A rental firm hires out small educational humanoid robots to schools, universities and events. A different group uses each robot every week. It gets knocked, carried by strangers and driven all day, and it has to go out again the next morning. Students program walking, squatting and arm motions. The firm's course software expects 23 controlled axes: two in the neck, four in each arm, one at the waist and six in each leg. The hands push, wave and carry a weight strapped to them; they need not grasp.

The robot works on flat, dry indoor floors at 5 to 35 °C. Its camera must see over a 750 mm desk, and an ordinary Ethernet or USB lead must connect a laptop. Staff lift it or hang it from a gantry. Spare batteries are swapped between lessons without tools. An emergency stop to ISO 13850 must cut the drives without losing the students' data.

The maker is a small precision machine shop. Its mills have three axes, and any mould it pays for must open in one straight pull, without slides. The robot should sell for about €35,000.

| Target | Value |
|---|---|
| Volume | 200 a year |
| Standing height | 1.0 to 1.3 m |
| Mass with battery | 35 kg at most |
| Payload | 1 kg at each hand, arm stretched out |
| Upward load when lifted | 600 N |
| Knee load to withstand | 130 N m |
| Supply | 48 V, 250 W average |
| Running time | 2 h per charge |
| Changing a failed joint drive | 1 h, one technician |
| Works cost | €20,000 at most |

## Design

**What the legs must hold**

I start with the legs, because they set the motors. I set the hips 212 mm apart and the hip-pitch axis 558 mm above the floor. With the trunk and head on top the robot stands 1,166 mm tall, and its camera is at about 1.09 m, well above a desk.

The brief allows 35 kg, but I design to 30 kg, plus 1 kg at each hand. Standing on one leg, the hip-roll joint holds 32 × 9.81 × 0.106 = 33 N m continuously. In a squat on two legs with the thighs level and the weight over the hips, each knee holds 32 × 9.81 / 2 × 0.236 = 37 N m. With all the weight on one foot, 100 mm ahead of its ankle, that ankle needs 31 N m for a moment. At 35 kg plus payload the hip would need 38 N m and a larger motor, which would add weight again.

**Twenty-three drives inside €20,000**

If the whole works cost went into drives, each could cost €870. Strain-wave reducers would use up much of that, and they take shocks badly. Hobby servos are cheap but don't reach these torques. I choose outer-rotor motors with two-stage planetary reducers. With ring and suns of 72, 18 and 18 teeth the ratio is (1 + 72/18)² = 25, low enough for a knock to turn the motor back; whether the teeth survive it is still to be calculated. The neck needs less torque and gets 10.2.

At 90 % gear efficiency the family is:

| Drive | Used at | Count | Rated / peak, N m |
|---|---|---|---|
| 56 mm | neck, arms, ankles | 14 | 7.2 / 20 (neck 2.9 / 8.3) |
| 84 mm | waist, hip yaw | 3 | 18 / 54 |
| 84 mm, longer motor | hip roll | 2 | 35 / 72 |
| 98 mm | hip pitch, knee | 4 | 40.5 / 126 |

The plain 84 mm drive would overheat at hip roll, with 18 N m against 33. A 16 mm stack in place of 10 mm, rated a fifth higher for its size, brings it to 35 without a larger diameter. That leaves no real margin, so this motor must still grow. The nine larger drives share one output flange and one crossed-roller bearing, 50 x 66 x 8, which keeps the number of different parts down.

Each drive has its own driver board, two encoders and one plug. Housings, hubs and covers are turned from 6061 bar, since they are round and we need 4,600 of each a year. The ring gear slides into its seat, two pins take its torque, and four screws let it come out again.

**Forks instead of overhung joints**

A limb hung on one flange would put every sideways knock into one bearing. At shoulder roll, elbow, neck pitch, hip roll and knee I use a fork: one arm bolts to the output, the other runs on a ball bearing behind the drive. That bearing's outer ring slides in its arm, so tightening the fork puts no thrust on it.

The limbs' frames are milled from 7075. Castings would need a die or pattern for each of some twenty shapes, which 200 robots a year won't repay. Every frame must be reachable along straight tool directions, so inside corners are rounded and seats lie square to each other.

At the knee, two 5 mm dowels 34.7 mm apart carry the torque from the arm into the shank. At 130 N m each takes 130 / 0.0347 = 3.7 kN, about 107 MPa on 7 mm of aluminium. The output's three dowels on a 34 mm circle take 2.5 kN each, or 319 MPa on their 2 mm of engagement, before counting the screws' friction.

**Two small motors for each ankle**

One motor per ankle axis would need an 84 mm drive for pitch, low on the leg where its weight hurts most. Instead two 56 mm drives sit in the calf and push the heel through rods. The cranks are 50 mm long and the heel joints lie 49 mm from the pitch axis, so upright the pair gives about 2 × 20 = 40 N m in pitch. Driven against each other, they give roll. A steel cross on lined bushes joins shank and foot. The price is a torque that changes with ankle angle.

**Arms, trunk and lifting**

The stretched arm puts its payload 423 mm from the shoulder: 4.1 N m, and about 2.6 N m more for the arm itself. The 56 mm drive holds 7.2. The hand is a 54 mm rubber ball on a 6061 tube, with no fingers to break.

The trunk is a box of milled plates. The battery slides in low from the back and latches by hand. Boards stand on the front bulkhead, and two computers sit on a shelf above the battery. The battery's inlet is screwed to the bulkhead, so plugging doesn't bend the power board.

The handle is a bent 5 x 20 mm bar standing on edge. Half of 600 N, on a 70 mm lever to the section through its outer holes, gives about 20 N m and 90 MPa. Two dowels in each leg take the lift. The posts pass some 40 N m a side into the neck plate, so that plate is 7075 while the rest of the box is 6061.

**Covers**

Large covers are moulded in PC-ABS, mostly about 2.5 mm thick. Each is shaped or split so that it leaves its mould in one pull, and side holes are drilled in jigs. Edges where the mould halves shut on each other lean 3°. Small caps are printed in nylon, because 200 to 800 a year of each won't pay for its mould.

**Cables, assembly and service**

One harness of power and CAN runs from plug to plug down each limb. At shoulder and hip it loops outside, at least 27 mm longer than a taut line at the worst angle. Slits and notches let it go in with its plugs on.

Drives are built on the bench, then the trunk frame, pelvis and head, then legs and arms, each plugged to its harness on the way, and last the shells. A failed drive has one plug and comes out whole once the limb or plate around it is unbolted. The waist is the slowest: the battery comes out to reach its upper screws, and both legs come off with their hip-pitch drives, which cover the screws into the pelvis.

The stop button opens the coil circuit of a contactor that feeds the drives. The computers hang on their own branch and keep running.

**Check against the brief**

- Volume, 200 a year: not yet shown. The processes suit it, but the drives alone need some 27,600 turned parts a year, and the shop's hours for them are still to be planned.
- Axes, 23: met, 2 + 8 + 1 + 12.
- Height, 1.0 to 1.3 m: met, 1,166 mm. Camera over the 750 mm desk: met, 1.09 m.
- Mass: 30 kg by design, to be weighed. My sum of the links comes nearer 31.6 kg, still under 35. But hip roll reaches its rated torque at 33.6 kg with payload, so with this motor no weight may be added.
- Payload: not shown. It takes about 6.7 N m against 7.2 at the shoulder, on an estimated arm weight; the arm is to be weighed and the drive to be tested warm.
- Lift, 600 N: to be tested. The handle's bar has a threefold margin on paper; the neck plate is to be proof-pulled.
- Knee, 130 N m: to be tested. The output's dowels hold it on paper if all three share the load, at 319 MPa against a yield of about 500. Their holes are 0.08 mm wider than the pins, though, so the screws' grip must be worked out, and so must the gears. The drive itself gives 126.
- Supply, 48 V: met; the 250 W average is to be measured. Running time: 48 × 10.5 / 250 = 2.0 h with a new pack and no reserve, so an aged pack will miss it. To be tested. The pack fills its bay, so both must be enlarged to hold 500 Wh even when aged, and the hip-roll motor to carry all the weight that is added. A long squat must then show that the knees don't overheat.
- Drive change in 1 h: probably missed at the waist, where both legs must come off; to be timed at the other joints. The pelvis needs a separate top plate, unbolted from outside, so that the legs can stay on; then the waist is to be timed as well.
- Tool-free battery: met, by a thumb latch. Laptop socket: met. An ordinary Ethernet plug is about 11.7 x 8.3 mm, so some 14 mm across its corners. That is too much for the 12 mm opening of a 16 mm socket, so the back shell has a 22 mm one, which opens 17 mm wide.
- Emergency stop: ISO 13850 is not shown. The stop circuit's performance level has to be calculated, and the button needs a yellow ground, which isn't in the model yet. Then it is to be tested.
- 5 to 35 °C: to be tested.
- Walking and daily hire: not shown. Torques and speeds through a step, and the life of gears, bearings and cable loops, are to be worked out, then proved in endurance and knock tests.
- Works cost: not costed, so the €35,000 price is open too. The shared drive family, planetary gears, milled frames and printed caps serve it. The gantry that goes out with each robot, with its reel and absorber, must be costed too.

The design has some weak spots. There are no brakes, so after a stop the robot sinks down and should be held. Each robot therefore goes out with a rolling gantry, which does this whenever the drives are live. Its line runs from the handle to a reel that follows a squat but locks in a fall, with a shock absorber that must keep the jerk under 600 N. Reel and absorber are still to be chosen and proved in drops; handle and neck plate are to be tested for that jerk, also at a slant. Hip pitch, hip roll, shoulder roll and neck pitch have no end stops of their own, nor has the ankle in roll or when the toes point down; there only the controller's limits hold. A limb that overruns could crush fingers, so these joints need fixed stops just past their ranges, strong enough to halt them from full speed. Where these fit, and how much energy each must take, is still to be worked out. With the toes drawn up more than about 20°, as in a deep squat, I estimate the ankle can no longer give a full step's torque. This must be calculated over the whole range before release, and the cranks or calf motors changed if it falls short.

To the buyer: the model that follows doesn't have these end stops yet, nor the larger pack and bay, the stronger hip-roll motor, the pelvis's top plate and the stop button's yellow ground. The end stops, the emergency stop's proof and yellow ground, the ankle's torque calculation and the gantry's reel and absorber hold up its release. The pack and its bay, the hip-roll motor and the pelvis must be settled before the series starts.

design.py (build123d, millimetres) builds the pieces and their assembly, and ends with product, the parts list, where each made piece names the folder of its shop programs. Its other words: bodies: what moves as one, the first standing still; joins: how the copies of a body hold; joints: a tree, each at 0 in the pose drawn; loops: pins that close a linkage; couples: gears, screws, belts and cables; cables: drawn only; order: each copy with the way it comes from, and how far; show: about six seconds of the product at work; yearly: how many are made in a year; spec: the ratings, loads, sizes and flows of such a product; drives: what moves each axis; tools: tool points with their payload; balances: it walks, flies, swims or balances; tolerances: datums, sizes and fits that matter, by piece. Part 1 of 4:

FILE: design.py
"""A 23-axis research biped, 1.17 m tall. In each link X is forward, Y left and Z up."""

import functools
import math
from types import SimpleNamespace as Sizes

from build123d import *


# ---------------------------------------------------------------- axes
ANKLE_HEIGHT, ANKLE_OFFSET = 30, 12  # sole to roll axis, roll axis to pitch axis
SHANK, THIGH, KNEE_BACK = 280, 134, 14
HIP_REACH, HIP_DROP, HIP_Y = 82, 20, 106
HIP_Z = ANKLE_HEIGHT + ANKLE_OFFSET + SHANK + THIGH + HIP_REACH + HIP_DROP
WAIST_Z, NECK_Z = 622, 926  # output faces
SHOULDER_X, SHOULDER_Y, SHOULDER_Z = -5, 101, 893
BRACKET_REACH, SHOULDER_REACH, UPPER_ARM, ELBOW_REACH = 52, 60, 147, 42

RANGES = {
    "neck yaw": (-58, 58), "neck pitch": (-18, 47), "waist": (-58, 58),
    "shoulder pitch": (-188, 68), "shoulder roll": (-94, 88), "arm twist": (-128, 128), "elbow": (-120, 2),
    "hip pitch": (-118, 118), "hip roll": (-21, 88), "hip yaw": (-58, 58), "knee": (0, 123), "ankle pitch": (-50, 20), "ankle roll": (-25, 25),
}
POSE = {
    "neck yaw": 14, "neck pitch": 14, "waist": 6,
    "left shoulder pitch": -18, "left shoulder roll": -44, "left arm twist": 35, "left elbow": -110,
    "right shoulder pitch": 40, "right shoulder roll": -46, "right arm twist": 32, "right elbow": -78,
    "left hip pitch": 9, "left hip roll": -7, "left hip yaw": 37, "left knee": 4, "left ankle pitch": -15, "left ankle roll": 0,
    "right hip pitch": -26, "right hip roll": 9, "right hip yaw": 11, "right knee": 35, "right ankle pitch": -6, "right ankle roll": -4,
}
STANCE = "left foot"
OVERRUN = 3  # degrees from the end of a range to the stop behind it

# ---------------------------------------------------------------- screws and fits
# All screws are class 10.9 or better. Those that bear on metal are set with medium thread locker; those that bear on plastic have a dry nylon patch instead, and take 0.15 N m.
PITCH = {2.5: 0.45, 3: 0.5, 4: 0.7, 5: 0.8}
CORE = {2.5: 2.05, 3: 2.5, 4: 3.3, 5: 4.2}
CLEAR = {2.5: 2.9, 3: 3.4, 4: 4.5, 5: 5.5}
SEAT = {2.5: 5.2, 3: 6.4, 4: 8.2, 5: 10}  # counterbores
HEADS = {  # across, high, key
    "Cap": {2.5: (4.5, 2.5, 2), 3: (5.5, 3, 2.5), 4: (7, 4, 3)},
    "Button": {3: (5.7, 1.65, 2), 4: (7.6, 2.2, 2.5), 5: (9.5, 2.75, 3)},
    "Countersunk": {3: (6.72, 1.86, 2), 4: (8.96, 2.48, 2.5), 5: (11.2, 3.1, 3)},
}
SLIP, RACE, PRESS, PIN_PRESS = 0.05, 0.01, 0.03, 0.02  # on diameter: pilots and bonded seats, ball bearings, press fits, dowel pins
PIN_POSITION = 0.05  # the zone in which the axis of a ring gear's pin lies
LEAD_IN = 0.3
BARREL_GAP = 0.2  # round an actuator in its cradle
ROOT, DEEP_ROOT = 3.5, 6.5  # inside corners of milled pieces
EDGE = 1.5  # chamfer on the arms of the forks
WALL, SEAM, DRAFT = 2.5, 0.2, 1  # covers: each half's gap to the middle, draft in degrees
LEAN = math.tan(math.radians(DRAFT))
SHUT_DRAFT = 3  # of the edges of openings along which a mould's halves shut on each other
SHUT = math.tan(math.radians(SHUT_DRAFT))
CORNER = 1.5  # radius inside, between a shell's floor and its wall
GATE_ROOM = 0.7  # between a gated face and its neighbour, for the gate's vestige

# ---------------------------------------------------------------- actuators
# Depths are measured from the output face. Teeth: ring, first sun, second sun; ring plus sun divides by the three planets.
# Torque is the motor's, rated and peak, in N m: 13 to 16 and 33 to 47 kPa of shear in the air gap.
# Ring: the ring gear's seat. Lug face and slot: where its lugs lie in the housing. Tie: thread, circle and seat of the screws from flange to carrier.
# Grip: the output bearing's N7 seat, still tight 50 K warm. Idler: the ball bearing opposite a fork's flange.
# Track: the rotor's magnet ring, how far it is set back in the hub, and the radius of its chip.
LEG = dict(drive="Leg", core="Leg", length=58, shoulder=9.5, plate=5, screw=4, clock=0, nose=69, bearing=(50, 66, 8), grip=0.04, out_circle=34, out_screw=5, dowel=4, tie=(4, 38, 6.5), recess=(24, 5),
           gear_top=12.5, gear_end=27, teeth=(72, 18, 18), shaft=10, shaft_end=10, flat=1.2, shaft_way=4.6, lug_face=19, lug_slot=6.6, rotor_bearing=(10, 19, 5), floor=2, idler=(15, 24, 5),
           lid_screw=3, lid_seat=3.2, socket=16, lead=1.5, stop_pin=(6, 16), track=Sizes(d=28, thick=3, back=0.5, chip=15))
SMALL = Sizes(name="Small", gears="Small", board="Small", drive="Small", core="Small", d=56, bore=45, ring=42, circle=50.5, length=50, shoulder=8, plate=4, screw=3, clock=0, nose=44, bearing=(30, 41, 5), grip=0.03,
              out_circle=21, out_screw=3, dowel=3, tie=(2.5, 21, 3.5), recess=(13, 2), gear_top=10, gear_end=23, shaft=8, shaft_end=5, flat=0.5, shaft_way=2.5, lug_face=17, lug_slot=5.6, rotor_bearing=(8, 16, 5),
              floor=2, idler=(15, 24, 5), lid_screw=2.5, lid_seat=2.7, socket=14, lead_radius=15, lead=1, stop_pin=(4, 12), stator=(38, 19, 9), slots=12, poles=14, module=0.5, teeth=(72, 18, 18), torque=(0.32, 0.9),
              track=Sizes(d=19, thick=2, back=0, chip=10))
NECK = Sizes(**{**vars(SMALL), "gears": "Neck", "teeth": (72, 36, 30)})
MEDIUM = Sizes(**LEG, lead_radius=23, name="Medium", gears="Medium", board="Medium", d=84, bore=71, ring=67, circle=77.5, stator=(62, 34, 10), slots=24, poles=28, module=0.8, torque=(0.8, 2.4))
ROLL = Sizes(**{**vars(MEDIUM), "name": "Roll", "core": "Roll", "length": 62, "floor": 3, "idler": (25, 37, 7), "lid_seat": 4.2, "stator": (62, 34, 16), "torque": (1.55, 3.2)})
LARGE = Sizes(**LEG | {"clock": 30}, lead_radius=26, name="Large", gears="Large", board="Large", d=98, bore=85, ring=81, circle=91.5, stator=(76, 42, 13), slots=36, poles=42, module=1, torque=(1.8, 5.6))
GEAR_EFFICIENCY = 0.9
PILOT_DEPTH, NOSE_DEPTH, BEARING_DEPTH, CLAMP_GAP, DUST_GAP, DOWEL_PROUD, TIE_SCREW = 1.5, 1.8, 4, 0.2, 0.6, 2, 12
HUB_PLATE, HUB_FLANGE, HUB_PILOT = 2.5, 1.5, 2.5
COVER_ROOM, BOARD_GAP, BOARD, BOARD_LEDGE, CUSHION = 6, 2, 1.6, 1.5, (1.5, 1.2)  # cushion: cord, and its squeezed height
END_TURNS, SHAFT_COLLAR, STATOR_SHOULDER, SHIM = 2, 0.7, 2, 0.2
GEAR_LUGS = Sizes(screws=(15, 135, 195, 315), pins=(75, 255), thick=3.5, play=0.2, wall=1.5, long=12, oblong=0.3)  # wall: outside their slots; long: their screws and pins; oblong: the pins' radial room
ROD_HOLE, ROD_SEAT = 2, 5.3  # reamed in the flange for the output magnet's rod, and its depth
ROD, MAGNET_SEAT = ROD_HOLE + PIN_PRESS, 4.1
OUTPUT_MAGNET, MAGNET_CUP, CUP_ROOM = (4, 2), ((5.4, 2.8), (3.6, 6)), 0.5  # across and long: the magnet, and its cup's head and stem; the gap round them in the rotor shaft
SOCKET_IN, SOCKET_HIGH, SOCKET_DEEP = 7, 4.2, 3
PLUG = Sizes(long=10, thick=8.5, ear=2, ear_half=3.5, screw=11)
IDLERS = {SMALL.idler: ("Idler bearing", "6802"), ROLL.idler: ("Hip idler bearing", "6805")}
IDLER_STEP, IDLER_FLOAT, IDLER_PLAY = (2.5, 1), 0.5, 0.02  # the idler's outer ring slides in its arm, so a fork puts no thrust on it
BACK_PILOT = SMALL.idler[0] + IDLER_STEP[0]
LEAD_ANGLES = (245, 270, 295)

# ---------------------------------------------------------------- forks, brackets and frames
ARM_FORK = Sizes(unit=SMALL, eye=26, half=21, corner=2, thick=6.5, base=7, recess=(32, 1.8), screw=3, spacing=13, seat=2,
                 cover=Sizes(half=21, corner=3, top=33, clear=38.5, screw=(10, 15.5), notch=(45, 14)))  # notch: radius and width of the way for the harness
HIP_FORK = Sizes(unit=ROLL, eye=30, half=26, corner=3, thick=12, base=11, recess=(46, 4), screw=5, spacing=18, seat=4,
                 cover=Sizes(half=30, corner=16, top=40, clear=50.5, screw=(20, 22), notch=None))  # the cover's width passes the pelvis ring's lower boss
HIP_DISC, ELBOW_PLATE = Sizes(d=91, under=88, step=5), 30
ELBOW_TRACK = Sizes(screw=30, wide=6.2, deep=1.9)  # groove in the elbow's idler arm for the head of its stop screw
STOP_SCREWS = {"waist": 150, "hip yaw": 180, "arm twist": 150}  # degrees to each side of the moving link's X; its two pins meet their heads
STOP_NOSE = Sizes(r=27, half=31, root=3.2, lug=(22.2, 28), high=4, neck=18)  # on each bracket's foot, and the lugs that it meets
FOOT_PLATE = 8  # under an actuator that is bolted by its back
PEDESTAL = Sizes(half=19, back=-22, top=30, foot=7, grip=5, pocket=29, screw=(-14, 15))
ARM_CLIP = Sizes(turn=35, reach=10, wide=8, band=1, spacer=(6, 4))  # holds both cables on the shoulder cap, under the fork's sweep
ARM_FOOT, ARM_COLUMN = 58, Sizes(half=12, back=-14, wall=4)  # frame in the upper arm
THIGH_FOOT, THIGH_COLUMN = 86, Sizes(back=-24, front=27, side=14)  # frame in the thigh
HIP_OUT = LARGE.length + 0.5  # the two hip-pitch actuators lie back to back
HIP_CRADLE = Sizes(back=-29, top=28, low=-28, side=26, grip=2.5, screw=(13, 16))
PELVIS = Sizes(r=52, top=34, corner=8, boss=(39, -39, 5), top_screw=(26, 57), grip=7, window=46, plugs=(20, 12), dowel=58)

# ---------------------------------------------------------------- shank, ankle and foot
CALF_X, CALF_Z, CALF_OUT = -24, (-100, -164), 27.5
CRANK, CRANK_THICK, CRANK_HUB, CRANK_TIP = 50, 7, 19, 8
CRANK_STOP = Sizes(angle=-78, out=5, along=(13, 19), high=5.5)  # 3 degrees past the crank's lowest place, 11 short of its dead point
RODS = ((164, 29), (101, 7))  # length between the balls, bow
ROD_WIDE, ROD_THICK, ROD_EYE = 13, 5, 11.5
BALL = Sizes(d=13, neck=7, foot=10, half=7, race=17, wide=4.5, stake=0.7)  # stake: the chamfers in a rod's eye
EYE_BORE = round(BALL.race - PRESS, 2)
BALL_Y = CALF_OUT - PILOT_DEPTH + CRANK_THICK + BALL.half
HEEL_X, HEEL_Y, HEEL_Z, HEEL_THICK, HEEL_FOOT, HEEL_BOSS = -42, 45, 38, 12, 17, (BALL.foot, 4)
KNEE_ARM, KNEE_RECESS, KNEE_IDLER, KNEE_EYE, KNEE_IDLER_EYE = 8.5, (46, 3), 7, 30, 38
KNEE_SCREWS, KNEE_IDLER_SCREWS = ((-17, -60), (3, -62), (25, -62), (25, -86)), ((-18, -60), (-4, -60.5))
KNEE_DOWELS, DOWEL = ((-7, -60.5), (25, -74)), (5, 16)  # they take the knee's torque from its arm into the shank
KNEE_KEY = (5, 1.5)  # the shank's pad stands this deep in the idler arm
KNEE_SOCKET, KNEE_LUG = 25, Sizes(out=8, along=((22, 34), (35, 43)), high=(5.5, 8))  # degrees behind the top; the knee's stops
KNEE_CLIP = Sizes(at=(0, -30), turn=10, reach=8, wide=9, band=1)  # keeps the harness outside the knee's fold
STRUT_HALF, STRUT_X, STRUT, STRUT_KNEE = 12, 37, 6, -160
GUARD_SCREWS, GUARD_GRIP = (-75, -135), 3
EAR = Sizes(inside=12, outside=16, r=11, slot=22, strut=27, top=38)
ANKLE_BUSH = Sizes(bore=8, d=10, long=5.5, flange=15, thick=1)  # DIN 1494 flanged bush
CROSS_HALF, CROSS_R = EAR.inside - ANKLE_BUSH.thick - 0.1, 8
CLIP_GROOVE, PIN_NECK = (6, 0.8), -EAR.outside - 0.1  # groove for a DIN 6799 clip
SOLE = Sizes(heel=-101.5, toe=121.5, wide=100, heel_wide=84, thick=4, plate=6)
CLEVIS_BASE, CLEVIS_HALF, CLEVIS_SCREW, HEEL_SCREW = 6, 19, (6.5, 14), 10
SHOE_SCREWS = (0.05, 0.95)  # along each side
SHOE_OPENING = (-55, 34, 28)
FOOT_POCKETS = Sizes(at=((45, 106, 33), (-89, -58, 26)), deep=3, corner=14)  # back, front and half width, under toe and heel
SOLE_ARCH = Sizes(x=-12, long=40, half=30)
SHOE = Sizes(heel=55, toe=29, round=14, band=16, ledge=1.2)  # heights above the floor; its instep is one slope

# ---------------------------------------------------------------- covers; rows are height, back, front, half width, fullness of back and front
HEAD = ((28, -20, 54, 42, 2.3, 2.6), (45, -46, 61, 57, 2.4, 2.6), (62, -58, 64, 69, 2.6, 2.6), (85, -67, 66, 78, 2.8, 2.7), (112, -70, 67, 81, 2.9, 2.8),
        (142, -63, 64, 79, 2.8, 2.8), (164, -49, 54, 69, 2.7, 2.6), (179, -29, 38, 48, 2.5, 2.3), (185.5, -7, 26, 23, 2.2, 2.1), (187.5, 10, 19.5, 6, 2, 2))
HEAD_SEAM, HEAD_FLOOR, CHIN = 15, 62.7, (52, 30)
EAR_CAP = Sizes(x=-15, z=106, r=27, y=83, deep=22, groove=23, spigot=8)
VISOR = Sizes(low=68, high=154, half=69, chin=52, r=26, rim=4, proud=1)
CAMERA = Sizes(x=28, z=110, size=(26, 100, 26), lens=(32, 10, 6), screws=22.5)
HEAD_BASE = Sizes(back=-42, front=42, half=25, thick=5, block=10, screws=(37, 17), bracket=3, cable=(-48, 8), slit=4)
HEAD_TIE = Sizes(x=30, y=18, z=168, boss=6, bore=6.6, tube=10, long=15, thread=9)  # two screws draw the head's halves together at the crown
LAP = Sizes(long=3, tongue=1.3, rebate=1.15, free=10)  # lap joint in a seam: depths under the skin
CAP_CROWN, CAP_SKIRT = 2.5, 2
ARM_SLEEVE = Sizes(top=2.5, edge=2.5, r=32.8, step=66, lower=32.2, end=135)
ARM_VENTS = Sizes(z=29, long=36, wide=7, apart=17)
FOREARM = ((42, -22, 22, 31, 3.4, 3.4), (56, -24, 24, 30, 3, 3), (80, -25, 25, 26, 2.3, 2.3), (120, -22, 22, 22, 2, 2), (170, -18.5, 18.5, 18.5, 2, 2))
FOREARM_SOLID, FOREARM_BORE, FOREARM_SCREW_Z = 66, 24, (59, 140)  # tube in the forearm
FIST = Sizes(wrist=168, wrist_r=19, z=216, r=27, blend=12)
WRIST_BAND = Sizes(wide=6, r=20)
THIGH_COVER = ((-1, -45.5, 45.5, 45.5, 2, 2), (-30, -46, 46.5, 46, 2, 2), (-66, -46, 47, 46, 2, 2), (-95, -44, 46.5, 43, 2.2, 2.5), (-125, -42, 43.5, 37, 2.4, 3.6), (-152, -40, 40, 33, 2.4, 4.2))
THIGH_SCREWS, THIGH_GRIP, THIGH_HEM, THIGH_PLUG = {1: (75, -75), -1: (105, -105)}, 2.85, -76, (11, 34, -82, -33)
SHIN = ((-20, 50), (-58, 50), (-110, 48), (-160, 46), (-195, 39), (-228, 30), (-268, 19))  # height, front
SHIN_PLAN, SHIN_R = ((14, -48, 10), (13, -64, 20), (13, -160, 20), (4, -240, 8)), 68  # half of its outline as y, z and radius; its curve across
CALF_COVER = (62, 28, 16)  # across, front and back corners

# ---------------------------------------------------------------- trunk
# height, back, front, half width, front end of the flat side, half width of the flat front
TRUNK = ((645, -84, 84, 100, 42, 70), (835, -84, 96, 107, 46, 77), (868, -86, 89, 107, 44, 76), (900, -81, 74, 106, 39, 74),
         (924, -67, 54, 103, 28, 71), (939, -52, 37, 95, 15, 67), (947, -39, 24, 82, 4, 58), (950, -30, 15, 66, -4, 44))
TRUNK_BACK_ROUND, TRUNK_ROUND, TRUNK_HEM = 22, 15, 2
COLLAR = Sizes(back=-44, front=54, half=47, r=34, wall=2, notch=30, slit=6)
COLLAR_RIB = Sizes(r=30, thick=10)  # joins the neck's two stop lugs and is screwed through to the housing
PANEL = Sizes(back=-62, front=34, low=668, high=880, corner=891, r=31, window=(-50, 14, 674))
PANEL_VENTS, PANEL_CABLE = ((-18, 832), (-18, 795)), (-40, 852)
PANEL_SLIT = Sizes(wide=6, long=32, angle=212)  # the arm's harness slips in from the back edge with its plugs on
SHELL_SCREWS, SHELL_POST = {1: ((24, 706), (24, 822), (24, 855), (30, 886)), -1: ((-56, 706), (-56, 822), (-56, 855))}, 7
DECK_FRONT, DECK_HALF = 46, SHOULDER_Y - SMALL.shoulder
FLOOR_Z, FLOOR_THICK, SHELF_Z, SHELF_THICK = WAIST_Z + MEDIUM.length, 12, 762.5, 10
NECK_PLATE_Z = NECK_Z - SMALL.length - FOOT_PLATE
BATTERY = Sizes(back=-85, front=DECK_FRONT - 2, half=72, low=690, high=762, lead_in=6, nose=(16, 15, 3.5), grip=(36, 712, 732), overtravel=1.5)
BATTERY_PAD = Sizes(y=22, wide=6, long=40, thick=3)  # foam, squeezed by a third when the latch is home
INLET = Sizes(gap=2, floor=5, shroud=24, wall=2, play=0.2, ear=(5, 3), screws=((0, 22), (0, -22)))  # gap, floor and shroud: depths behind the power board; ear: half width and thickness
LATCH = Sizes(root=-15, end=-93, half=16, thick=3, room=9, barb=(2, 8))
SHELF_RAIL = 4
BULKHEAD = Sizes(half=76, low=656, top=830, web=3, thick=8, screws=30)
POWER_BOARD, BUS_BOARD = Sizes(z=734, size=(150, 88)), Sizes(z=804, size=(90, 44))
BOARD_HOLE_IN = 4.5
POWER_PORTS = {"left leg": (52, -37), "right leg": (-52, -37), "waist": (-22, -37), "left arm": (52, 37), "right arm": (-52, 37), "neck": (-22, 37),
               "brake": (20, -37), "converter": (66, 0), "link": (16, 37)}
CONTACTOR = Sizes(at=(-50, 0), size=(30, 26, 24), poles=10, pole=4, coil=(4, 9), lead=1)
BUS_PORTS = {"link": (16, -13), "stop": (-3, 15), "start": (6, 15), "computer": (18, 15), "sensor": (-16, 15)}
ARM_CABLE, LEG_CABLE, LEAD, FAN_LEAD = 4, 6.5, 3, 1.2  # the harnesses have power cores of 0.75 and 2.5 mm2
# Free length of the loop across each joint, the same left and right: 27 or more over a taut string at the worst end of its range, or of the two ranges that it spans.
# Those at hip pitch and knee are long enough to flex on 3.5 diameters or more.
LOOP_LENGTHS, LOOP_STEPS = {"waist": 140, "hip pitch": 235, "hip roll": 265, "knee": 155, "shoulder pitch": 145, "arm twist": 235, "neck yaw": 105}, 9
NECK_WAY = Sizes(y=(22, 58), deep=10)  # open notches in the neck plate's back edge, where the harnesses are laid in with their plugs on
BATTERY_PIN, DATA_PIN = Sizes(d=6, long=17, stud=3.8, at=((-7, 0), (7, 0))), Sizes(d=2, long=14, stud=1.4, at=((4, 10), (10, 10)))
GROMMET, LEG_WAY, LEG_SLIT = Sizes(hole=12, rim=15, lip=1.2), (-63, 17), 7.5
PORT = Sizes(z=15, size=(8, 14), deep=4, plug=(9.5, 18, 10), left=(3, 21), right=(6, 12))  # each computer's ports: number and pitch
COMPUTER = Sizes(x=-10, y=46, size=(100, 84, 26), screws=(84, 66))
COOLER = Sizes(size=(80, 70, 24), fan=(60, 12), screws=(35, 30))
# The handle's legs close in at 45 degrees. In each, two dowels on one diagonal take the lift, and two screws on the other hold it to its post.
HANDLE = Sizes(x=-102, z=903, lean=20, root=-13, straight=24, slant=44, bar=(5, 20), y=82, r=20, screws=((-6, -5), (18, 5)), dowels=((-6, 5), (18, -5)), dowel=(4, 12))
HANDLE_POST = Sizes(thick=8, screws=(-70, -54))
FAN = Sizes(y=60, size=40, thick=10, screws=32)  # blows at each computer's cooler
BACK_VENTS, BUTTON_Z, BUTTONS = 781, 814, {"Stop button": (4, 16), "Power button": (30, 12), "Service socket": (-24, 22)}  # y and thread

X, Y, Z = Vector(1, 0, 0), Vector(0, 1, 0), Vector(0, 0, 1)
CUT, UP, DOWN = Mode.SUBTRACT, (Align.CENTER, Align.CENTER, Align.MIN), (Align.CENTER, Align.CENTER, Align.MAX)
FAR = 400


# ================================================================ places
def frame(origin, z, x=None, y=None, side=1):
    """A place by its origin and axes; side -1 gives its counterpart on the right."""
    flip = lambda v: Vector(Vector(v).X, side * Vector(v).Y, Vector(v).Z)
    x = flip(y).cross(flip(z)) if y is not None else x if x is None else flip(x)
    return Plane(flip(origin), x_dir=x, z_dir=flip(z)).location


def ring_of(circle, angles, z=0):
    return [Rot(0, 0, a) * Pos(circle / 2, 0, z) for a in angles]


def on(place, places):
    return [place * p for p in places]


def lifted(places, by):
    return [p * Pos(0, 0, by) for p in places]


def flipped(places):
    return [p * Rot(180, 0, 0) for p in places]


def radial(r, z, angles):
    return [Rot(0, 0, a) * frame((r, 0, z), X) for a in angles]


def side_plane(y):
    """Sketch x and y are X and Z; extrusions run toward -Y."""
    return Plane((0, y, 0), x_dir=X, z_dir=-Y)


def mount_screws(a, z):
    return ring_of(a.circle, range(0, 360, 60), z)


def front_screws(a, z):
    return ring_of(a.circle, range(a.clock, 360, 60), z)


def tie_screws(a, z):
    return ring_of(a.tie[1], range(60, 360, 120), z)


def out_screws(a, z):
    return ring_of(a.out_circle, range(30, 360, 60), z)


def dowels(a, z):
    return ring_of(a.out_circle, range(0, 360, 120), z)


def lid_screws(a, z):
    return ring_of(a.circle, range(30, 360, 120), z)


def leads(a, z):
    return ring_of(2 * a.lead_radius, LEAD_ANGLES, z)


def gear_lugs(a, angles, z):
    return ring_of(a.d - 2 * GEAR_LUGS.wall - a.lug_slot, angles, z)


def lug_back(a):
    return -a.lug_face - GEAR_LUGS.thick


def cover_face(a):
    return a.floor + COVER_ROOM - a.length


def hub_face(a):
    return cover_face(a) + HUB_PLATE


def bearing_back(a):
    return -BEARING_DEPTH - a.bearing[2]


def dust_ring(a):
    """The middle of the gap between the housing's lip and the flange's collar."""
    return (a.bearing[0] + a.bearing[1]) / 4 - DUST_GAP / 2


def board_back(a):
    return cover_face(a) - BOARD_GAP - BOARD


def boss_face(a):
    return -a.gear_end - 5


def ratio(a):
    ring, first, second = a.teeth
    return (1 + ring / first) * (1 + ring / second)


def fork_half(a):
    """Half the room between a fork's arms."""
    return (a.length + IDLER_STEP[1] + IDLER_FLOAT - PILOT_DEPTH) / 2


def fork_out(a):
    return fork_half(a) + PILOT_DEPTH


def ring_radius(a):
    return a.circle / 2 + a.screw + 1.75


def stop_pins(joint, a, place, z):
    """Round the flange at place, where they meet the stop screws' heads just past the joint's range."""
    touch = 2 * math.degrees(math.asin((HEADS["Cap"][a.screw][0] + a.stop_pin[0]) / 2 / a.circle))
    angle = STOP_SCREWS[joint] - RANGES[joint][1] - OVERRUN - touch
    return on(place, flipped(ring_of(a.circle, (angle, -angle), z)))


def pin_depth(a):
    return a.stop_pin[1] - (a.shoulder - 0.5 - PILOT_DEPTH)


# ================================================================ features
def hole(places, d, depth, mode=CUT):
    """Down from each place."""
    with Locations(*places):
        Cylinder(d / 2, depth, align=DOWN, mode=mode)


def boss(places, d, height):
    hole(lifted(places, height), d, height, Mode.ADD)


def tapped(places, m, depth):
    hole(places, m, depth)
    hole(places, CORE[m], depth + 2 * PITCH[m])


def dowel_holes(places, d, depth):
    """Blind, reamed for a press fit."""
    hole(places, d - PIN_PRESS, depth)
    hole(places, d - 0.2, depth + 0.6)


def screw_holes(places, m, grip, sunk=0):
    """Clearance holes under the screws' heads, and counterbores above."""
    hole(places, CLEAR[m], grip)
    if sunk:
        hole(lifted(places, sunk), SEAT[m], sunk)


def sunk_holes(places, m, grip):
    across = HEADS["Countersunk"][m][0]
    hole(places, CLEAR[m], grip)
    with Locations(*places):
        Cone(CLEAR[m] / 2, across / 2, (across - CLEAR[m]) / 2, align=DOWN, mode=CUT)


def seat(place, d, depth):
    """A bore with its lead-in."""
    hole([place], d, depth)
    with Locations(place):
        Cone(d / 2, d / 2 + LEAD_IN, LEAD_IN, align=DOWN, mode=CUT)


def output_seat(a, place, grip, sunk=0):
    """Pilot, screw holes and dowel holes for an actuator's flange, whose face lies at place."""
    seat(place * Pos(0, 0, -PILOT_DEPTH) * Rot(180, 0, 0), a.bearing[0], PILOT_DEPTH)
    screw_holes(on(place, out_screws(a, grip)), a.out_screw, grip, sunk)
    hole(on(place, dowels(a, grip + sunk)), a.dowel + 0.1, grip + sunk)


def nose_seat(a, place):
    """Pilot bore and screw holes of a plate that takes an actuator by its front."""
    seat(place * Pos(0, 0, -a.shoulder) * Rot(180, 0, 0), a.nose, a.plate)
    screw_holes(on(place, front_screws(a, a.plate - a.shoulder)), a.screw, a.plate)


def back_seat(a, place, thick=FOOT_PLATE):
    """The same for a plate that takes it by its back."""
    seat(place * Pos(0, 0, -a.length), BACK_PILOT, thick)
    hole(on(place, mount_screws(a, -a.length)), CLEAR[a.screw], thick)


def cradle(a, place):
    """Room for the actuator's barrel."""
    hole([place * Pos(0, 0, -a.shoulder)], a.d + 2 * BARREL_GAP, a.length)


def turned(*corners, mode=Mode.ADD, about=Location()):
    """Revolves an outline of (radius, z); a third number chamfers that corner."""
    points = []
    for k, (r, z, *size) in enumerate(corners):
        here = Vector(r, z)
        ends = (Vector(corners[k - 1][:2]), Vector(corners[(k + 1) % len(corners)][:2]))
        points += [here + (end - here).normalized() * size[0] for end in ends] if size else [here]
    with BuildSketch(Plane(about * Plane.XZ.location)) as section:
        Polygon(*points, align=None)
    revolve(section.sketch, Axis(about), mode=mode)


def tube(inside, outside, z0, z1, edge=0.3):
    turned((inside / 2, z0, edge), (outside / 2, z0, edge), (outside / 2, z1, edge), (inside / 2, z1, edge))


def outline(*circles):
    """The face inside a band laid anticlockwise round circles (x, y, radius); a negative radius is a hollow corner."""
    runs = []
    for (x0, y0, r0), (x1, y1, r1) in zip(circles, circles[1:] + circles[:1]):
        way = Vector(x1 - x0, y1 - y0)
        out = way.normalized().rotate(Axis.Z, -math.degrees(math.acos((r0 - r1) / way.length)))
        runs.append((Vector(x0, y0) + out * r0, Vector(x1, y1) + out * r1))
    edges = []
    for (start, end), (following, _) in zip(runs, runs[1:] + runs[:1]):
        edges.append(Edge.make_line(start, end))
        if (following - end).length > 1e-6:
            edges.append(Edge.make_tangent_arc(end, end - start, following))
    return Face(Wire(edges))


def slab(x0, x1, y0, y1, r=0):
    """A rectangle by its sides, with round corners."""
    return outline((x0 + r, y0 + r, r), (x1 - r, y0 + r, r), (x1 - r, y1 - r, r), (x0 + r, y1 - r, r))


def polar(r, angle):
    return Vector(r, 0).rotate(Axis.Z, angle)


def sector(inside, outside, start, end):
    """A piece of a ring."""
    arcs = [Edge.make_three_point_arc(*(polar(r, a) for a in (start, (start + end) / 2, end))) for r in (inside, outside)]
    return Face(Wire([Edge.make_line(arcs[0] @ 0, arcs[1] @ 0), arcs[1], Edge.make_line(arcs[1] @ 1, arcs[0] @ 1), arcs[0].reversed()]))


def block(x0, x1, y0, y1, z0, z1, mode=Mode.ADD):
    with Locations((min(x0, x1), min(y0, y1), min(z0, z1))):
        Box(abs(x1 - x0), abs(y1 - y0), abs(z1 - z0), align=Align.MIN, mode=mode)


def pad(plane, face, amount, mode=Mode.ADD, taper=0):
    """Sketches the face on the plane and extrudes it."""
    with BuildSketch(plane) as sketch:
        add(face)
    extrude(sketch.sketch, abs(amount), dir=plane.z_dir * math.copysign(1, amount), taper=taper, mode=mode)


def even(rows, count=18):
    """Rows at even steps on curves through the given ones that never overshoot them."""
    steps = [math.dist(a[:4], b[:4]) for a, b in zip(rows, rows[1:])]
    rates = [[(v - u) / h for u, v in zip(a, b)] for a, b, h in zip(rows, rows[1:], steps)]
    slopes = [rates[0], *([2 * p * q / (p + q) if p * q > 0 else 0 for p, q in zip(a, b)] for a, b in zip(rates, rates[1:])), rates[-1]]
    out = []
    for i in range(count):
        s, k = i * sum(steps) / (count - 1), 0
        while k < len(steps) - 1 and s > steps[k]:
            s, k = s - steps[k], k + 1
        t, h = s / steps[k], steps[k]
        out.append([(1 + 2 * t) * (1 - t) ** 2 * a + t * (1 - t) ** 2 * h * p + t * t * (3 - 2 * t) * b + t * t * (t - 1) * h * q
                    for a, b, p, q in zip(rows[k], rows[k + 1], slopes[k], slopes[k + 1])])
    return out


def closed_curve(points):
    return Wire([Edge.make_spline(points, periodic=True, parameters=list(range(len(points) + 1)))])


def oval(z, reach, half, n):
    """A section between ellipse (n = 2) and rectangle, drafted toward +X."""
    points = []
    for k in range(24):
        c, s = -math.cos(k * math.pi / 12), -math.sin(k * math.pi / 12)
        out = (abs(c) ** n + abs(s) ** n) ** (-1 / n)
        points.append(Vector(reach * out * c, (half - LEAN * reach * out * c) * out * s, z))
    return closed_curve(points)


def flowing(rows, way, seam=0, wall=0, count=12):
    """The body of a cover's front half (way 1) or back half (way -1), or with wall the room in it."""
    halves = [(z, (front - seam, seam - back)[way < 0] - wall, half - wall, n[way > 0]) for z, back, front, half, *n in even(rows, count)]
    return Pos(seam, 0, 0) * Rot(0, 0, 90 - 90 * way) * Solid.make_loft([oval(*row) for row in halves])


def halve(way, seam=0, gap=SEAM):
    block(seam + way * gap, -way * FAR, -FAR, FAR, -FAR, 3 * FAR, CUT)


def trim(z, end, way, x=0):
    """Cuts off what lies above (end 1) or below (end -1) a drafted plane through x and z."""
    with Locations(Pos(x, 0, z) * Rot(0, end * way * DRAFT, 0)):
        Box(FAR, FAR, FAR, align=UP if end > 0 else DOWN, mode=CUT)


def flared(places, d, height, mode=CUT):
    """Up from each place, wider by the draft."""
    with Locations(*places):
        Cone(d / 2, d / 2 + LEAN * height, height, align=UP, mode=mode)


def moulded(skin, core):
    """A cover is its skin less the core that forms its inside and its openings."""
    add(skin)
    add(core, mode=CUT)


# ================================================================ actuator pieces; z = 0 is the output face, and the socket faces +Y
def lugs(a, gap, height, mode=Mode.ADD):
    """The ring gear's lugs, or with a gap round them their slots."""
    r, root = a.lug_slot / 2 - GEAR_LUGS.play + gap, -a.lug_slot / 2 - 1
    with BuildSketch(Plane.XY.offset(-a.lug_face)) as plan:
        with Locations(*gear_lugs(a, GEAR_LUGS.screws + GEAR_LUGS.pins, 0)):
            add(outline((0, 0, r), (root, r, 0), (root, -r, 0)))
    extrude(plan.sketch, height, dir=-Z, mode=mode)


def housing(a):
    """The holes for the ring gear's pins run through, so that the pins can be driven out."""
    end, seat_r, nose_r, lip = cover_face(a) + HUB_FLANGE, (a.bearing[1] - a.grip) / 2, (a.nose - SLIP) / 2, dust_ring(a) + DUST_GAP / 2
    narrow = a.ring / 2 - seat_r < 1  # then the step down to the bearing's seat is one chamfer
    step_down = [(a.ring / 2, -a.gear_top - 0.2), (seat_r, LEAD_IN - a.gear_top)] if narrow else [(a.ring / 2, -a.gear_top), (seat_r, -a.gear_top, LEAD_IN)]
    with BuildPart() as part:
        turned((lip, -NOSE_DEPTH), (nose_r, -NOSE_DEPTH, LEAD_IN), (nose_r, -a.shoulder), (a.d / 2, -a.shoulder, LEAD_IN), (a.d / 2, end, LEAD_IN),
               (a.bore / 2, end, LEAD_IN), (a.bore / 2, -a.lug_face), (a.ring / 2, -a.lug_face, LEAD_IN), *step_down, (seat_r, -BEARING_DEPTH), (lip, -BEARING_DEPTH))
        lugs(a, GEAR_LUGS.play, a.length, CUT)
        tapped(front_screws(a, -a.shoulder), a.screw, a.screw + 4.5)
        tapped(flipped(mount_screws(a, end)), a.screw, a.screw + 6)
        tapped(flipped(lid_screws(a, end)), a.lid_screw, 7)
        hole(gear_lugs(a, GEAR_LUGS.screws, -a.shoulder), a.lid_screw, a.lug_face - a.shoulder)
        hole(gear_lugs(a, GEAR_LUGS.pins, -a.shoulder), a.dowel - PIN_PRESS, a.lug_face - a.shoulder)
        hole([socket_mouth(a) * PLUG_SCREW], 3, a.d / 4)
    return part.part


def track_recess(a):
    return cover_face(a) + a.track.back + a.track.thick + 0.3


def hub_blank(a):
    """As it leaves the lathe."""
    top, pilot, back = boss_face(a), (a.bore - SLIP) / 2, cover_face(a)
    neck, seat_r, pair, track = a.stator[1] / 2, (a.rotor_bearing[1] - RACE) / 2, 2 * a.rotor_bearing[2], a.track.d / 2 + 0.5
    step, front, rim, recess = hub_face(a) + END_TURNS + 0.5, back + HUB_FLANGE, a.bore / 2 - BOARD_LEDGE, track_recess(a)
    with BuildPart() as part:
        turned((seat_r, top, LEAD_IN), (neck, top, LEAD_IN), (neck, step), (neck + STATOR_SHOULDER, step), (neck + STATOR_SHOULDER, front + HUB_PILOT),
               (pilot, front + HUB_PILOT, LEAD_IN), (pilot, front), (a.d / 2, front), (a.d / 2, back), (pilot, back), (pilot, back - BOARD_GAP, LEAD_IN), (rim, back - BOARD_GAP), (rim, back),
               (track, back), (track, recess), (seat_r - 1, recess), (seat_r - 1, top - pair), (seat_r, top - pair))
    return part.part


def stator_hub(a):
    z, top, neck, seat_r = hub_face(a), boss_face(a), a.stator[1] / 2, a.rotor_bearing[1] / 2
    inside, outside = neck + STATOR_SHOULDER, a.bore / 2 - BOARD_LEDGE
    with BuildPart() as part:
        add(hub_blank(a))
        turned((inside, z), (outside, z), (outside, z + HUB_PILOT), (inside, z + HUB_PILOT), mode=CUT)  # well for the winding
        hole(mount_screws(a, z), CLEAR[a.screw], HUB_PLATE)
        hole(lid_screws(a, z), CLEAR[a.lid_screw], HUB_PLATE)
        hole(leads(a, z), 3.4, HUB_PLATE)
        if a is not SMALL:
            hole(ring_of(neck + seat_r, range(0, 360, 45), top), round(neck - seat_r - 4, 1), top - track_recess(a) - 1.7)
    return part.part


def socket_plan(a, gap=0):
    return slab(-a.socket / 2 - gap, a.socket / 2 + gap, a.bore / 2 - SOCKET_IN - gap, a.d, 2.4 + gap)


def cover(a, idler):
    """Its bore centres the driver board, and its ledge presses the cushion on it."""
    front, back, (bore, _, wide) = cover_face(a), -a.length, a.idler
    ledge, rim, step = board_back(a) - CUSHION[1], a.bore / 2 - BOARD_LEDGE, back - IDLER_STEP[1]
    journal, collar = (bore + RACE / 2) / 2, (bore + IDLER_STEP[0] - SLIP) / 2
    with BuildPart() as part:
        turned((0, back + a.floor), (rim, back + a.floor), (rim, ledge), (a.bore / 2, ledge), (a.bore / 2, front, LEAD_IN), (a.d / 2, front, LEAD_IN), (a.d / 2, back, LEAD_IN), (0, back))
        if idler:
            turned((0, back), (collar, back), (collar, step), (journal, step), (journal, step - wide, LEAD_IN), (0, step - wide))
        hole(mount_screws(a, front), CLEAR[a.screw], front - back)
        hole(lid_screws(a, front), CLEAR[a.lid_screw], front - back)
        with BuildSketch(Plane.XY.offset(back)):
            with Locations(*lid_screws(a, 0)), Locations((5, 0)):
                SlotCenterToCenter(10, SEAT[a.lid_screw])
        extrude(amount=a.lid_seat, mode=CUT)
        pad(Plane.XY.offset(back), socket_plan(a, 0.3), front - back, CUT)
    return part.part


def flange(a):
    """It ends short of the carrier, so that the three screws clamp the bearing's inner ring between its collar and the carrier's rim."""
    r, collar, (recess, depth), (tie, _, sunk) = a.bearing[0] / 2, dust_ring(a) - DUST_GAP / 2, a.recess, a.tie
    back = bearing_back(a) + CLAMP_GAP
    with BuildPart() as part:
        turned((0, -depth), (recess / 2, -depth), (recess / 2, 0, LEAD_IN), (r - SLIP / 2, 0, LEAD_IN), (r - SLIP / 2, -NOSE_DEPTH), (collar, -NOSE_DEPTH), (collar, -BEARING_DEPTH),
               (r + RACE / 2, -BEARING_DEPTH), (r + RACE / 2, back, LEAD_IN), (0, back))
        hole(out_screws(a, 0), a.out_screw, -back - 1)
        hole(out_screws(a, 0), CORE[a.out_screw], -back)
        screw_holes(tie_screws(a, -sunk), tie, -back, sunk)
        hole(dowels(a, 0), a.dowel, -back)
        hole(flipped([Pos(0, 0, back)]), ROD_HOLE, ROD_SEAT - 0.6)
        hole(flipped([Pos(0, 0, back)]), ROD_HOLE - 0.2, ROD_SEAT)  # the rod is pressed home on this hole's floor
        hole([Location()], ROD_HOLE / 2, -back)  # and is driven out through this one
    return part.part


def sun_face(a):
    return -a.gear_end + 4.3


def cup_pockets(a):
    """In the rotor shaft's back end, as diameter and depth."""
    return [(d, long + CUP_ROOM) for across, long in MAGNET_CUP[::-1] if (d := round(across + 2 * CUP_ROOM, 1)) > a.shaft_way]


def rotor_shaft(a):
    top, collar, end, way = sun_face(a), boss_face(a) + SHAFT_COLLAR, hub_face(a) - HUB_PLATE, a.shaft_way / 2
    journal = (a.shaft + RACE / 2) / 2
    with BuildPart() as part:
        turned((way, top), (a.shaft_end / 2, top, 0.3), (a.shaft_end / 2, collar), (a.shaft / 2 + 1, collar), (a.shaft / 2 + 1, boss_face(a)),
               (journal, boss_face(a)), (journal, end, 0.3), (way, end))
        for d, depth in cup_pockets(a):
            hole(flipped([Pos(0, 0, end)]), d, depth)
        for k in (1, -1):
            block(k * (a.shaft_end / 2 - a.flat), k * a.shaft, -a.shaft, a.shaft, collar + 0.5, top, CUT)
    return part.part


def socket_pins(a):
    """Power outside and CAN between, as place and hole."""
    power = 1.4 if a is SMALL else 2
    return [((x, a.bore / 2 - SOCKET_IN + 2.4), d) for x, d in ((-4.8, power), (4.8, power), (-1.2, 0.8), (1.2, 0.8))]


def driver_board(a):
    with BuildPart() as part:
        Cylinder(a.bore / 2 - SLIP, BOARD, align=UP)
        hole(leads(a, BOARD), a.lead + 0.3, BOARD)
        for at, d in socket_pins(a):
            hole([Pos(*at, BOARD)], d, BOARD)
    return part.part


def board_cushion(a):
    """A length of cord round the board's edge, open at the socket."""
    d, high = CUSHION
    r = (a.bore - d) / 2
    gap = math.degrees(math.asin((a.socket / 2 + 1) / r))
    with BuildPart() as part:
        with BuildSketch(Plane(Rot(0, 0, 90 + gap) * Plane.XZ.location)):
            with Locations((r, -high / 2)):
                Circle(d / 2)
        revolve(axis=Axis.Z, revolution_arc=360 - 2 * gap)
    return part.part


def flatted_bore(a, z0, z1):
    with BuildSketch(Plane.XY.offset(z0)) as bore:
        Circle((a.shaft_end - PRESS) / 2)
        Rectangle(a.shaft_end - 2 * a.flat, a.shaft_end, mode=Mode.INTERSECT)
    extrude(bore.sketch, z1 - z0, mode=CUT)


def stator(a):
    d, bore, stack = a.stator
    z, yoke = hub_face(a) + END_TURNS + 0.5, bore / 2 + 2.5
    with BuildPart() as part:
        with BuildSketch(Plane.XY.offset(z)):
            Circle(d / 2)
            Circle((bore + SLIP) / 2, mode=CUT)
        extrude(amount=stack)
        chamfer(part.edges().filter_by(GeomType.CIRCLE).group_by(SortBy.RADIUS)[0], LEAD_IN)
        with Locations((0, 0, z - END_TURNS)), PolarLocations((yoke + d / 2 - 1) / 2, a.slots, 90):
            Box(d / 2 - 1 - yoke, 5.8 * yoke / a.slots, stack + 2 * END_TURNS, align=UP)
        hole(leads(a, z), a.lead, END_TURNS + 0.5 + HUB_PLATE + BOARD_GAP + BOARD + 0.5, Mode.ADD)
    return part.part


def rotor(a):
    """Its closed bell keeps the gears' grease out of the motor."""
    d, _, stack = a.stator
    top, z, can, hub = -a.gear_end - 0.5, hub_face(a) + END_TURNS + 0.5, a.bore / 2 - 0.5, boss_face(a) + SHAFT_COLLAR
    iron = (can + d / 2 + 0.5) / 2
    with BuildPart() as part:
        turned((0, top), (can, top, 0.5), (can, z), (iron, z), (iron, top - 1.5), (a.shaft / 2 + 2, top - 1.5), (a.shaft / 2 + 2, hub), (0, hub))
        with Locations((0, 0, z)), PolarLocations((iron + d / 2 + 0.7) / 2, a.poles):
            Box(iron - d / 2 - 0.3, 2.4 * d / a.poles, stack, align=UP)
        flatted_bore(a, hub + 0.5, top)
        hole([Pos(0, 0, hub + 0.5)], a.shaft_end + 1, 0.5)
    return part.part


def ring_gear(a):
    """It comes with its lugs drilled and slotted. Its seat centres it, and two pins in radial slots take the torque.
    Four screws draw the lugs home, and its nose then clamps the bearing's outer ring through a shim."""
    top, r, pitch, nose, shoulder = bearing_back(a) - SHIM, (a.ring - SLIP) / 2, a.module * a.teeth[0] / 2, a.bearing[1] / 2, -a.gear_top - 0.4
    with BuildPart() as part:
        turned((nose - 2, top), (nose - 0.2, top), (nose - 0.2, shoulder), (r, shoulder, LEAD_IN), (r, -a.gear_end), (pitch, -a.gear_end), (pitch, shoulder - 1.5), (nose - 2, shoulder - 1.5))
        lugs(a, 0, GEAR_LUGS.thick)
        hole(gear_lugs(a, GEAR_LUGS.screws, -a.lug_face), CLEAR[a.lid_screw], GEAR_LUGS.thick)
        with BuildSketch(Plane.XY.offset(-a.lug_face)):
            with Locations(*gear_lugs(a, GEAR_LUGS.pins, 0)):
                SlotCenterToCenter(GEAR_LUGS.oblong, a.dowel + PIN_PRESS)
        extrude(amount=-GEAR_LUGS.thick, mode=CUT)
    return part.part


def shim_sizes(a):
    return a.bearing[1] - 4, a.bearing[1] - 0.4


def bearing_shim(a):
    inside, outside = shim_sizes(a)
    with BuildPart() as part:
        Cylinder(outside / 2, SHIM, align=DOWN)
        Cylinder(inside / 2, SHIM, align=DOWN, mode=CUT)
    return part.part


def sun_gear(a):
    with BuildPart() as part:
        hole([Pos(0, 0, sun_face(a))], a.module * a.teeth[1] - 0.4, sun_face(a) + a.gear_end, Mode.ADD)
        flatted_bore(a, -a.gear_end, sun_face(a))
        turned((0, -a.gear_end), (a.shaft_end / 2 + LEAD_IN, -a.gear_end), (a.shaft_end / 2 - a.flat, a.flat + LEAD_IN - a.gear_end), (0, a.flat + LEAD_IN - a.gear_end), mode=CUT)
    return part.part


def carrier_face(a):
    return bearing_back(a) - CLAMP_GAP


def tie_depth(a):
    return a.tie[2] + TIE_SCREW + carrier_face(a) + 1.1


def carrier(a):
    ring, first, second = (a.module * n for n in a.teeth)
    top, middle, r = carrier_face(a), sun_face(a) + 0.3, a.bearing[0] / 2 + 2
    with BuildPart() as part:
        hole([Pos(0, 0, top)], 2 * r, 2, Mode.ADD)
        tube(a.bearing[0] + 0.2, 2 * r, top - 1, bearing_back(a), 0.1)
        hole([Pos(0, 0, middle + 1.2)], (ring + first) / 2 + 5, 1.2, Mode.ADD)
        hole([Pos(0, 0, top - 2.2)], second - 0.4, top - 2.2 - middle, Mode.ADD)
        for sun, angles, z0, z1 in ((second, range(0, 360, 120), top - 2.2, middle + 1.4), (first, range(60, 360, 120), middle - 0.3, -a.gear_end + 0.2)):
            hole(ring_of((ring + sun) / 2, angles, z0), (ring - sun) / 2 - 0.4, z0 - z1, Mode.ADD)
            hole(ring_of((ring + sun) / 2, angles, z0 + 0.5), a.dowel, z0 - z1 + 0.7, Mode.ADD)
        hole(tie_screws(a, top), 2 * a.tie[0], top - middle - 1.4, Mode.ADD)
        hole(tie_screws(a, top), a.tie[0], tie_depth(a))
        hole(dowels(a, DOWEL_PROUD), a.dowel + PIN_PRESS, DOWEL_PROUD - top, Mode.ADD)
        hole([Location()], ROD_HOLE + 1, a.gear_end)
    return part.part


def inner_ring(bore, d, width, share=0.32):
    with BuildPart() as part:
        tube(bore, bore + (d - bore) * share, 0, width)
    return part.part


def outer_ring(bore, d, width, share=0.32):
    with BuildPart() as part:
        tube(bore + (d - bore) * share + 0.4, d, 0, width)
    return part.part


def dowel_pin(d, length):
    with BuildPart() as part:
        turned((0, 0), (d / 2, 0, d / 10), (d / 2, length, d / 10), (0, length))
    return part.part


def rod_length(a):
    return bearing_back(a) + CLAMP_GAP + ROD_SEAT - cover_face(a) - OUTPUT_MAGNET[1]


def encoder_rod(a):
    """Ground to 0.002 like a gauge pin, so that it is tight in every reamed hole."""
    r, end = ROD / 2, rod_length(a)
    with BuildPart() as part:
        turned((0, 0), (r, 0, 0.1), (r, end - 1), (r - LEAD_IN, end), (0, end))
    return part.part


def make_magnet_cup():
    """The magnet is bonded in it at the bench. It is then bonded on the rod, whose end meets the magnet's back."""
    (head, high), (stem, long) = MAGNET_CUP
    magnet, rod = MAGNET_SEAT / 2, (ROD + SLIP) / 2
    with BuildPart() as part:
        turned((magnet, 0), (head / 2, 0), (head / 2, high), (stem / 2, high), (stem / 2, long), (rod, long), (rod, OUTPUT_MAGNET[1]), (magnet, OUTPUT_MAGNET[1]))
    return part.part


def rotor_magnet(a):
    """Its seven pole pairs cancel on the axis, where the output's chip lies; each motor has one, two or three times as many.
    Its own chip lies just outside its rim, where the field turns in the board's plane with 50 mT or more, radial and tangential alike."""
    top, end, r, d, thick = boss_face(a) - 2 * a.rotor_bearing[2], cover_face(a) + a.track.back, (a.shaft + SLIP) / 2, a.track.d, a.track.thick
    with BuildPart() as part:
        turned((r, top), (r + 1, top), (r + 1, end + thick), (d / 2, end + thick), (d / 2, end), (r, end))
    return part.part


def make_output_magnet():
    """It gives 80 mT at its chip."""
    with BuildPart() as part:
        Cylinder(OUTPUT_MAGNET[0] / 2, OUTPUT_MAGNET[1], align=UP)
    return part.part


def socket_mouth(a):
    """Its Y runs toward the actuator's back; the barrel lies at z = 1."""
    return frame((0, a.d / 2 - 1, board_back(a) - SOCKET_HIGH / 2), Y, X)


PLUG_SCREW, PLUG_FRONT = Pos(0, -PLUG.screw, 1 + PLUG.ear), SOCKET_HIGH / 2 - PLUG.thick


def plug_key(a, more=0):
    """Square at one end and round at the other."""
    r = SOCKET_HIGH / 3
    return outline((1 - a.socket / 2 - more, -r - more, 0), (a.socket / 2 - 1 - r, 0, r + more), (1 - a.socket / 2 - more, r + more, 0))

def joint_socket(a):
    """Under the driver board's back, which lies at z = 0."""
    with BuildPart() as part:
        pad(Plane.XY, socket_plan(a), -SOCKET_HIGH)
        pad(Plane.XY, slab(-a.socket / 2, a.socket / 2, a.bore / 2 + 0.3, a.d), BOARD + BOARD_GAP - 0.3)
        block(-a.d, a.d, a.d / 2 - 1, FAR, -FAR, FAR, CUT)
        pad(Plane(Pos(0, 0, -board_back(a)) * socket_mouth(a)), plug_key(a), -SOCKET_DEEP, CUT)
    return part.part


def joint_plug(a):
    """Moulded on the harness, which runs in at one end and on to the next joint at the other. Its ear is screwed to the housing, which takes the cables' pull."""
    p, half = PLUG, a.socket / 2
    with BuildPart() as part:
        pad(Plane.XY, slab(-half, half, -SOCKET_HIGH / 2, SOCKET_HIGH / 2, 1), 1)
        pad(Plane.XY.offset(1), slab(-half, half, PLUG_FRONT, SOCKET_HIGH / 2, 1), p.long - 1)
        pad(Plane.XY.offset(1), outline((0, -p.screw, p.ear_half), (p.ear_half, PLUG_FRONT + 1, 0), (-p.ear_half, PLUG_FRONT + 1, 0)), p.ear)
        pad(Plane.XY, plug_key(a), 0.2 - SOCKET_DEEP)
        screw_holes([PLUG_SCREW], 3, p.ear)
    return part.part


def make_small_housing(): return housing(SMALL)
def make_medium_housing(): return housing(MEDIUM)
def make_roll_housing(): return housing(ROLL)
def make_large_housing(): return housing(LARGE)
def make_small_stator_hub(): return stator_hub(SMALL)
def make_medium_stator_hub(): return stator_hub(MEDIUM)
def make_roll_stator_hub(): return stator_hub(ROLL)
def make_large_stator_hub(): return stator_hub(LARGE)
def make_small_cover(): return cover(SMALL, False)
def make_small_idler_cover(): return cover(SMALL, True)
def make_medium_idler_cover(): return cover(MEDIUM, True)
def make_roll_idler_cover(): return cover(ROLL, True)
def make_large_cover(): return cover(LARGE, False)
def make_large_idler_cover(): return cover(LARGE, True)
def make_small_flange(): return flange(SMALL)
def make_leg_flange(): return flange(LARGE)
def make_small_rotor_shaft(): return rotor_shaft(SMALL)
def make_leg_rotor_shaft(): return rotor_shaft(LARGE)
def make_roll_rotor_shaft(): return rotor_shaft(ROLL)
def make_small_driver_board(): return driver_board(SMALL)
def make_medium_driver_board(): return driver_board(MEDIUM)
def make_large_driver_board(): return driver_board(LARGE)


# ================================================================ screws
def screw(kind, m, length):
    across, high, key = HEADS[kind][m]
    head = {"Cap": [(m / 2, 0), (across / 2, 0), (across / 2, high, m / 12), (0, high)],
            "Button": [(m / 2, 0), (across / 2, 0), (across / 2, 0.15 * high), (0.4 * across, 0.62 * high), (0.24 * across, high), (0, high)],
            "Countersunk": [(m / 2, -high), (across / 2, 0), (0, 0)]}[kind]
    with BuildPart() as part:
        turned((0, -length), (m / 2, -length, 0.12 * m), *head)
        with BuildSketch(Plane.XY.offset(head[-1][1])):
            RegularPolygon(key / 2, 6, major_radius=False)
        extrude(amount=-0.55 * high, mode=CUT)
    return part.part


# ================================================================ forks; the joint's axis is X, and the base lies toward +Z
def fork_output(f):
    return frame((fork_out(f.unit), 0, 0), X, Z)


def fork_screws(f, reach):
    x = -fork_half(f.unit) - f.thick + f.seat
    return [frame((x, y, reach + (PILOT_DEPTH - f.base) / 2), -X) for y in (-f.spacing, 0, f.spacing)]


def fork_arm(f, reach, eye=0):
    top = reach + PILOT_DEPTH
    return outline((0, 0, eye or f.eye), (f.half + 20, top - f.base - 4, -20), (f.half - f.corner, top - f.corner, f.corner), (f.corner - f.half, top - f.corner, f.corner), (-f.half - 20, top - f.base - 4, -20))


def outer_edges(part, axis, end):
    return part.faces().filter_by(axis).sort_by(axis)[end].outer_wire().edges()


def fork_cover_screws(f, reach):
    return [frame((f.cover.screw[0], k * f.cover.screw[1], reach - f.base - WALL), -Z) for k in (1, -1)]


def yoke(f, reach, turns=None, disc=None):
    """turns: the joint that stands on its base."""
    half, a = fork_half(f.unit), f.unit
    with BuildPart() as part:
        pad(Plane.YZ.offset(-half), fork_arm(f, reach), 2 * half + f.thick)
        chamfer(outer_edges(part, Axis.X, -1), EDGE)
        block(-half, half, -FAR, FAR, -FAR, reach - f.base, CUT)
        for d, short in ((disc.under, 0), (disc.d, disc.step)) if disc else ():
            with BuildSketch(Plane.XY.offset(reach - f.base)):
                Circle(d / 2)
                Rectangle(2 * half, d, mode=Mode.INTERSECT)
            extrude(amount=f.base + PILOT_DEPTH - short)
        hole([frame((half + f.thick, 0, 0), X)], *f.recess)
        output_seat(a, fork_output(f), f.thick - PILOT_DEPTH - f.recess[1])
        hole([fork_output(f) * Pos(0, 0, f.thick)], a.recess[0] - 2, f.thick)
        output_seat(a, frame((0, 0, reach), -Z, X), f.base)
        tapped(lifted(fork_screws(f, reach), f.seat - f.thick), f.screw, f.screw + 4.5)
        if turns:
            hole(lifted(fork_cover_screws(f, reach), -WALL), 3, f.base + PILOT_DEPTH)
            dowel_holes(stop_pins(turns, a, frame((0, 0, reach), -Z, X), -PILOT_DEPTH), a.stop_pin[0], pin_depth(a))
    return part.part


def fork_cover(f, reach):
    """Closes the gap between a fork's base and the actuator that it holds."""
    c, half, floor = f.cover, fork_half(f.unit) - 0.3, reach - f.base
    with BuildPart() as part:
        pad(Plane.XY.offset(floor), slab(-half, half, -c.half, c.half, c.corner), c.top - floor)
        pad(Plane.XY.offset(floor - WALL), slab(2 - half, half - 2, 2 - c.half, c.half - 2, c.corner - 2), -FAR, CUT)
        hole([frame((half, 0, 0), X)], 2 * c.clear, 2 * half)
        if c.notch:
            hole([frame((-half, 0, 0), -X)], 2 * c.notch[0], c.notch[1])
        hole([Pos(0, 0, floor)], f.unit.bearing[0], floor)
        screw_holes(fork_cover_screws(f, reach), 3, WALL)
    return part.part


def idler_bore(a):
    return a.idler[1] + IDLER_PLAY


def idler_seat(a, place, thick):
    """For the bearing behind an actuator; place lies on the arm's inner face."""
    seat(place, idler_bore(a), a.idler[2])
    hole([place], a.idler[1] - 3, thick)


def idler_arm(f, reach, eye=0):
    half, wide = fork_half(f.unit), f.unit.idler[2]
    with BuildPart() as part:
        pad(Plane.YZ.offset(-half), fork_arm(f, reach, eye), -f.thick)
        chamfer(outer_edges(part, Axis.X, 0), EDGE)
        idler_seat(f.unit, frame((-half, 0, 0), X), wide + 0.5)
        hole([frame((-half - f.thick, 0, 0), -X)], 1.5 * f.eye, (f.thick - wide - 1.1) * 0.5)
        screw_holes(fork_screws(f, reach), f.screw, f.thick, f.seat)
    return part.part


def make_elbow_idler_arm():
    t, r = ELBOW_TRACK, SMALL.circle / 2
    play = math.degrees((t.wide - HEADS["Cap"][SMALL.screw][0]) / 2 / r)
    half = (RANGES["elbow"][1] - RANGES["elbow"][0]) / 2 + OVERRUN - play
    with BuildPart() as part:
        add(idler_arm(ARM_FORK, ELBOW_REACH, ELBOW_PLATE))
        with BuildSketch(Plane.YZ.offset(-fork_half(SMALL))):
            with BuildLine(mode=Mode.PRIVATE):
                track = CenterArc((0, 0), r, -90 - half, 2 * half)
            SlotArc(track, t.wide)
        extrude(amount=-t.deep, mode=CUT)
    return part.part


def make_shoulder_yoke(): return yoke(ARM_FORK, SHOULDER_REACH, "arm twist")
def make_elbow_yoke(): return yoke(ARM_FORK, ELBOW_REACH)
def make_hip_yoke(): return yoke(HIP_FORK, HIP_REACH, "hip yaw", HIP_DISC)
def make_shoulder_idler_arm(): return idler_arm(ARM_FORK, SHOULDER_REACH)
def make_hip_idler_arm(): return idler_arm(HIP_FORK, HIP_REACH)
def make_shoulder_fork_cover(): return fork_cover(ARM_FORK, SHOULDER_REACH)
def make_hip_fork_cover(): return fork_cover(HIP_FORK, HIP_REACH)


# ================================================================ shoulder and neck: the bracket stands on a flange at z = 0
BRACKET_UNIT = frame((fork_out(SMALL), 0, BRACKET_REACH), X, y=Y)
RING_X = fork_out(SMALL) - SMALL.shoulder
CAP_SCREWS = [frame((PEDESTAL.screw[0], k * (PEDESTAL.half + CAP_SKIRT), PEDESTAL.screw[1]), k * Y) for k in (1, -1)]
arm_clip = lambda side: frame(CAP_SCREWS[1].position - Y * ARM_CLIP.spacer[1], -Y, (-X).rotate(Axis.Y, ARM_CLIP.turn), side=side)


def make_shoulder_bracket():
    p, n, face = PEDESTAL, STOP_NOSE, RING_X + SMALL.plate
    with BuildPart() as part:
        with BuildSketch(Plane.XY.offset(-PILOT_DEPTH)) as foot:
            Circle(p.half - 0.5)
            add(sector(p.half / 2, n.r, 180 - n.half, 180 + n.half))
            fillet(foot.vertices().filter_by(lambda v: v.X < 0 and math.hypot(v.X, v.Y) < p.half), n.root)
        extrude(amount=p.foot + PILOT_DEPTH)
        block(p.back, face, -p.half, p.half, p.foot, p.top)
        pad(Plane.YZ.offset(RING_X), outline((p.half, p.foot, 0), (p.half + 8, p.foot + 12, -8), (0, BRACKET_REACH, ring_radius(SMALL)), (-p.half - 8, p.foot + 12, -8), (-p.half, p.foot, 0)), SMALL.plate)
        cradle(SMALL, BRACKET_UNIT)
        nose_seat(SMALL, BRACKET_UNIT)
        hole([Pos(0, 0, p.top)], p.pocket, p.top - p.grip)
        output_seat(SMALL, Location(), p.grip)
        tapped(lifted(CAP_SCREWS, -CAP_SKIRT), 3, 5)
    return part.part


def crowned_band(a, place, start, end):
    """The outside of a cap round an actuator."""
    r = ring_radius(a)
    with BuildSketch(Plane(place * Plane.XZ.location)) as section:
        with BuildLine():
            Polyline((r, start), (0, start), (0, end), (r, end))
            ThreePointArc((r, end), (r + CAP_CROWN, (start + end) / 2), (r, start))
        make_face()
    revolve(section.sketch, Axis(place))
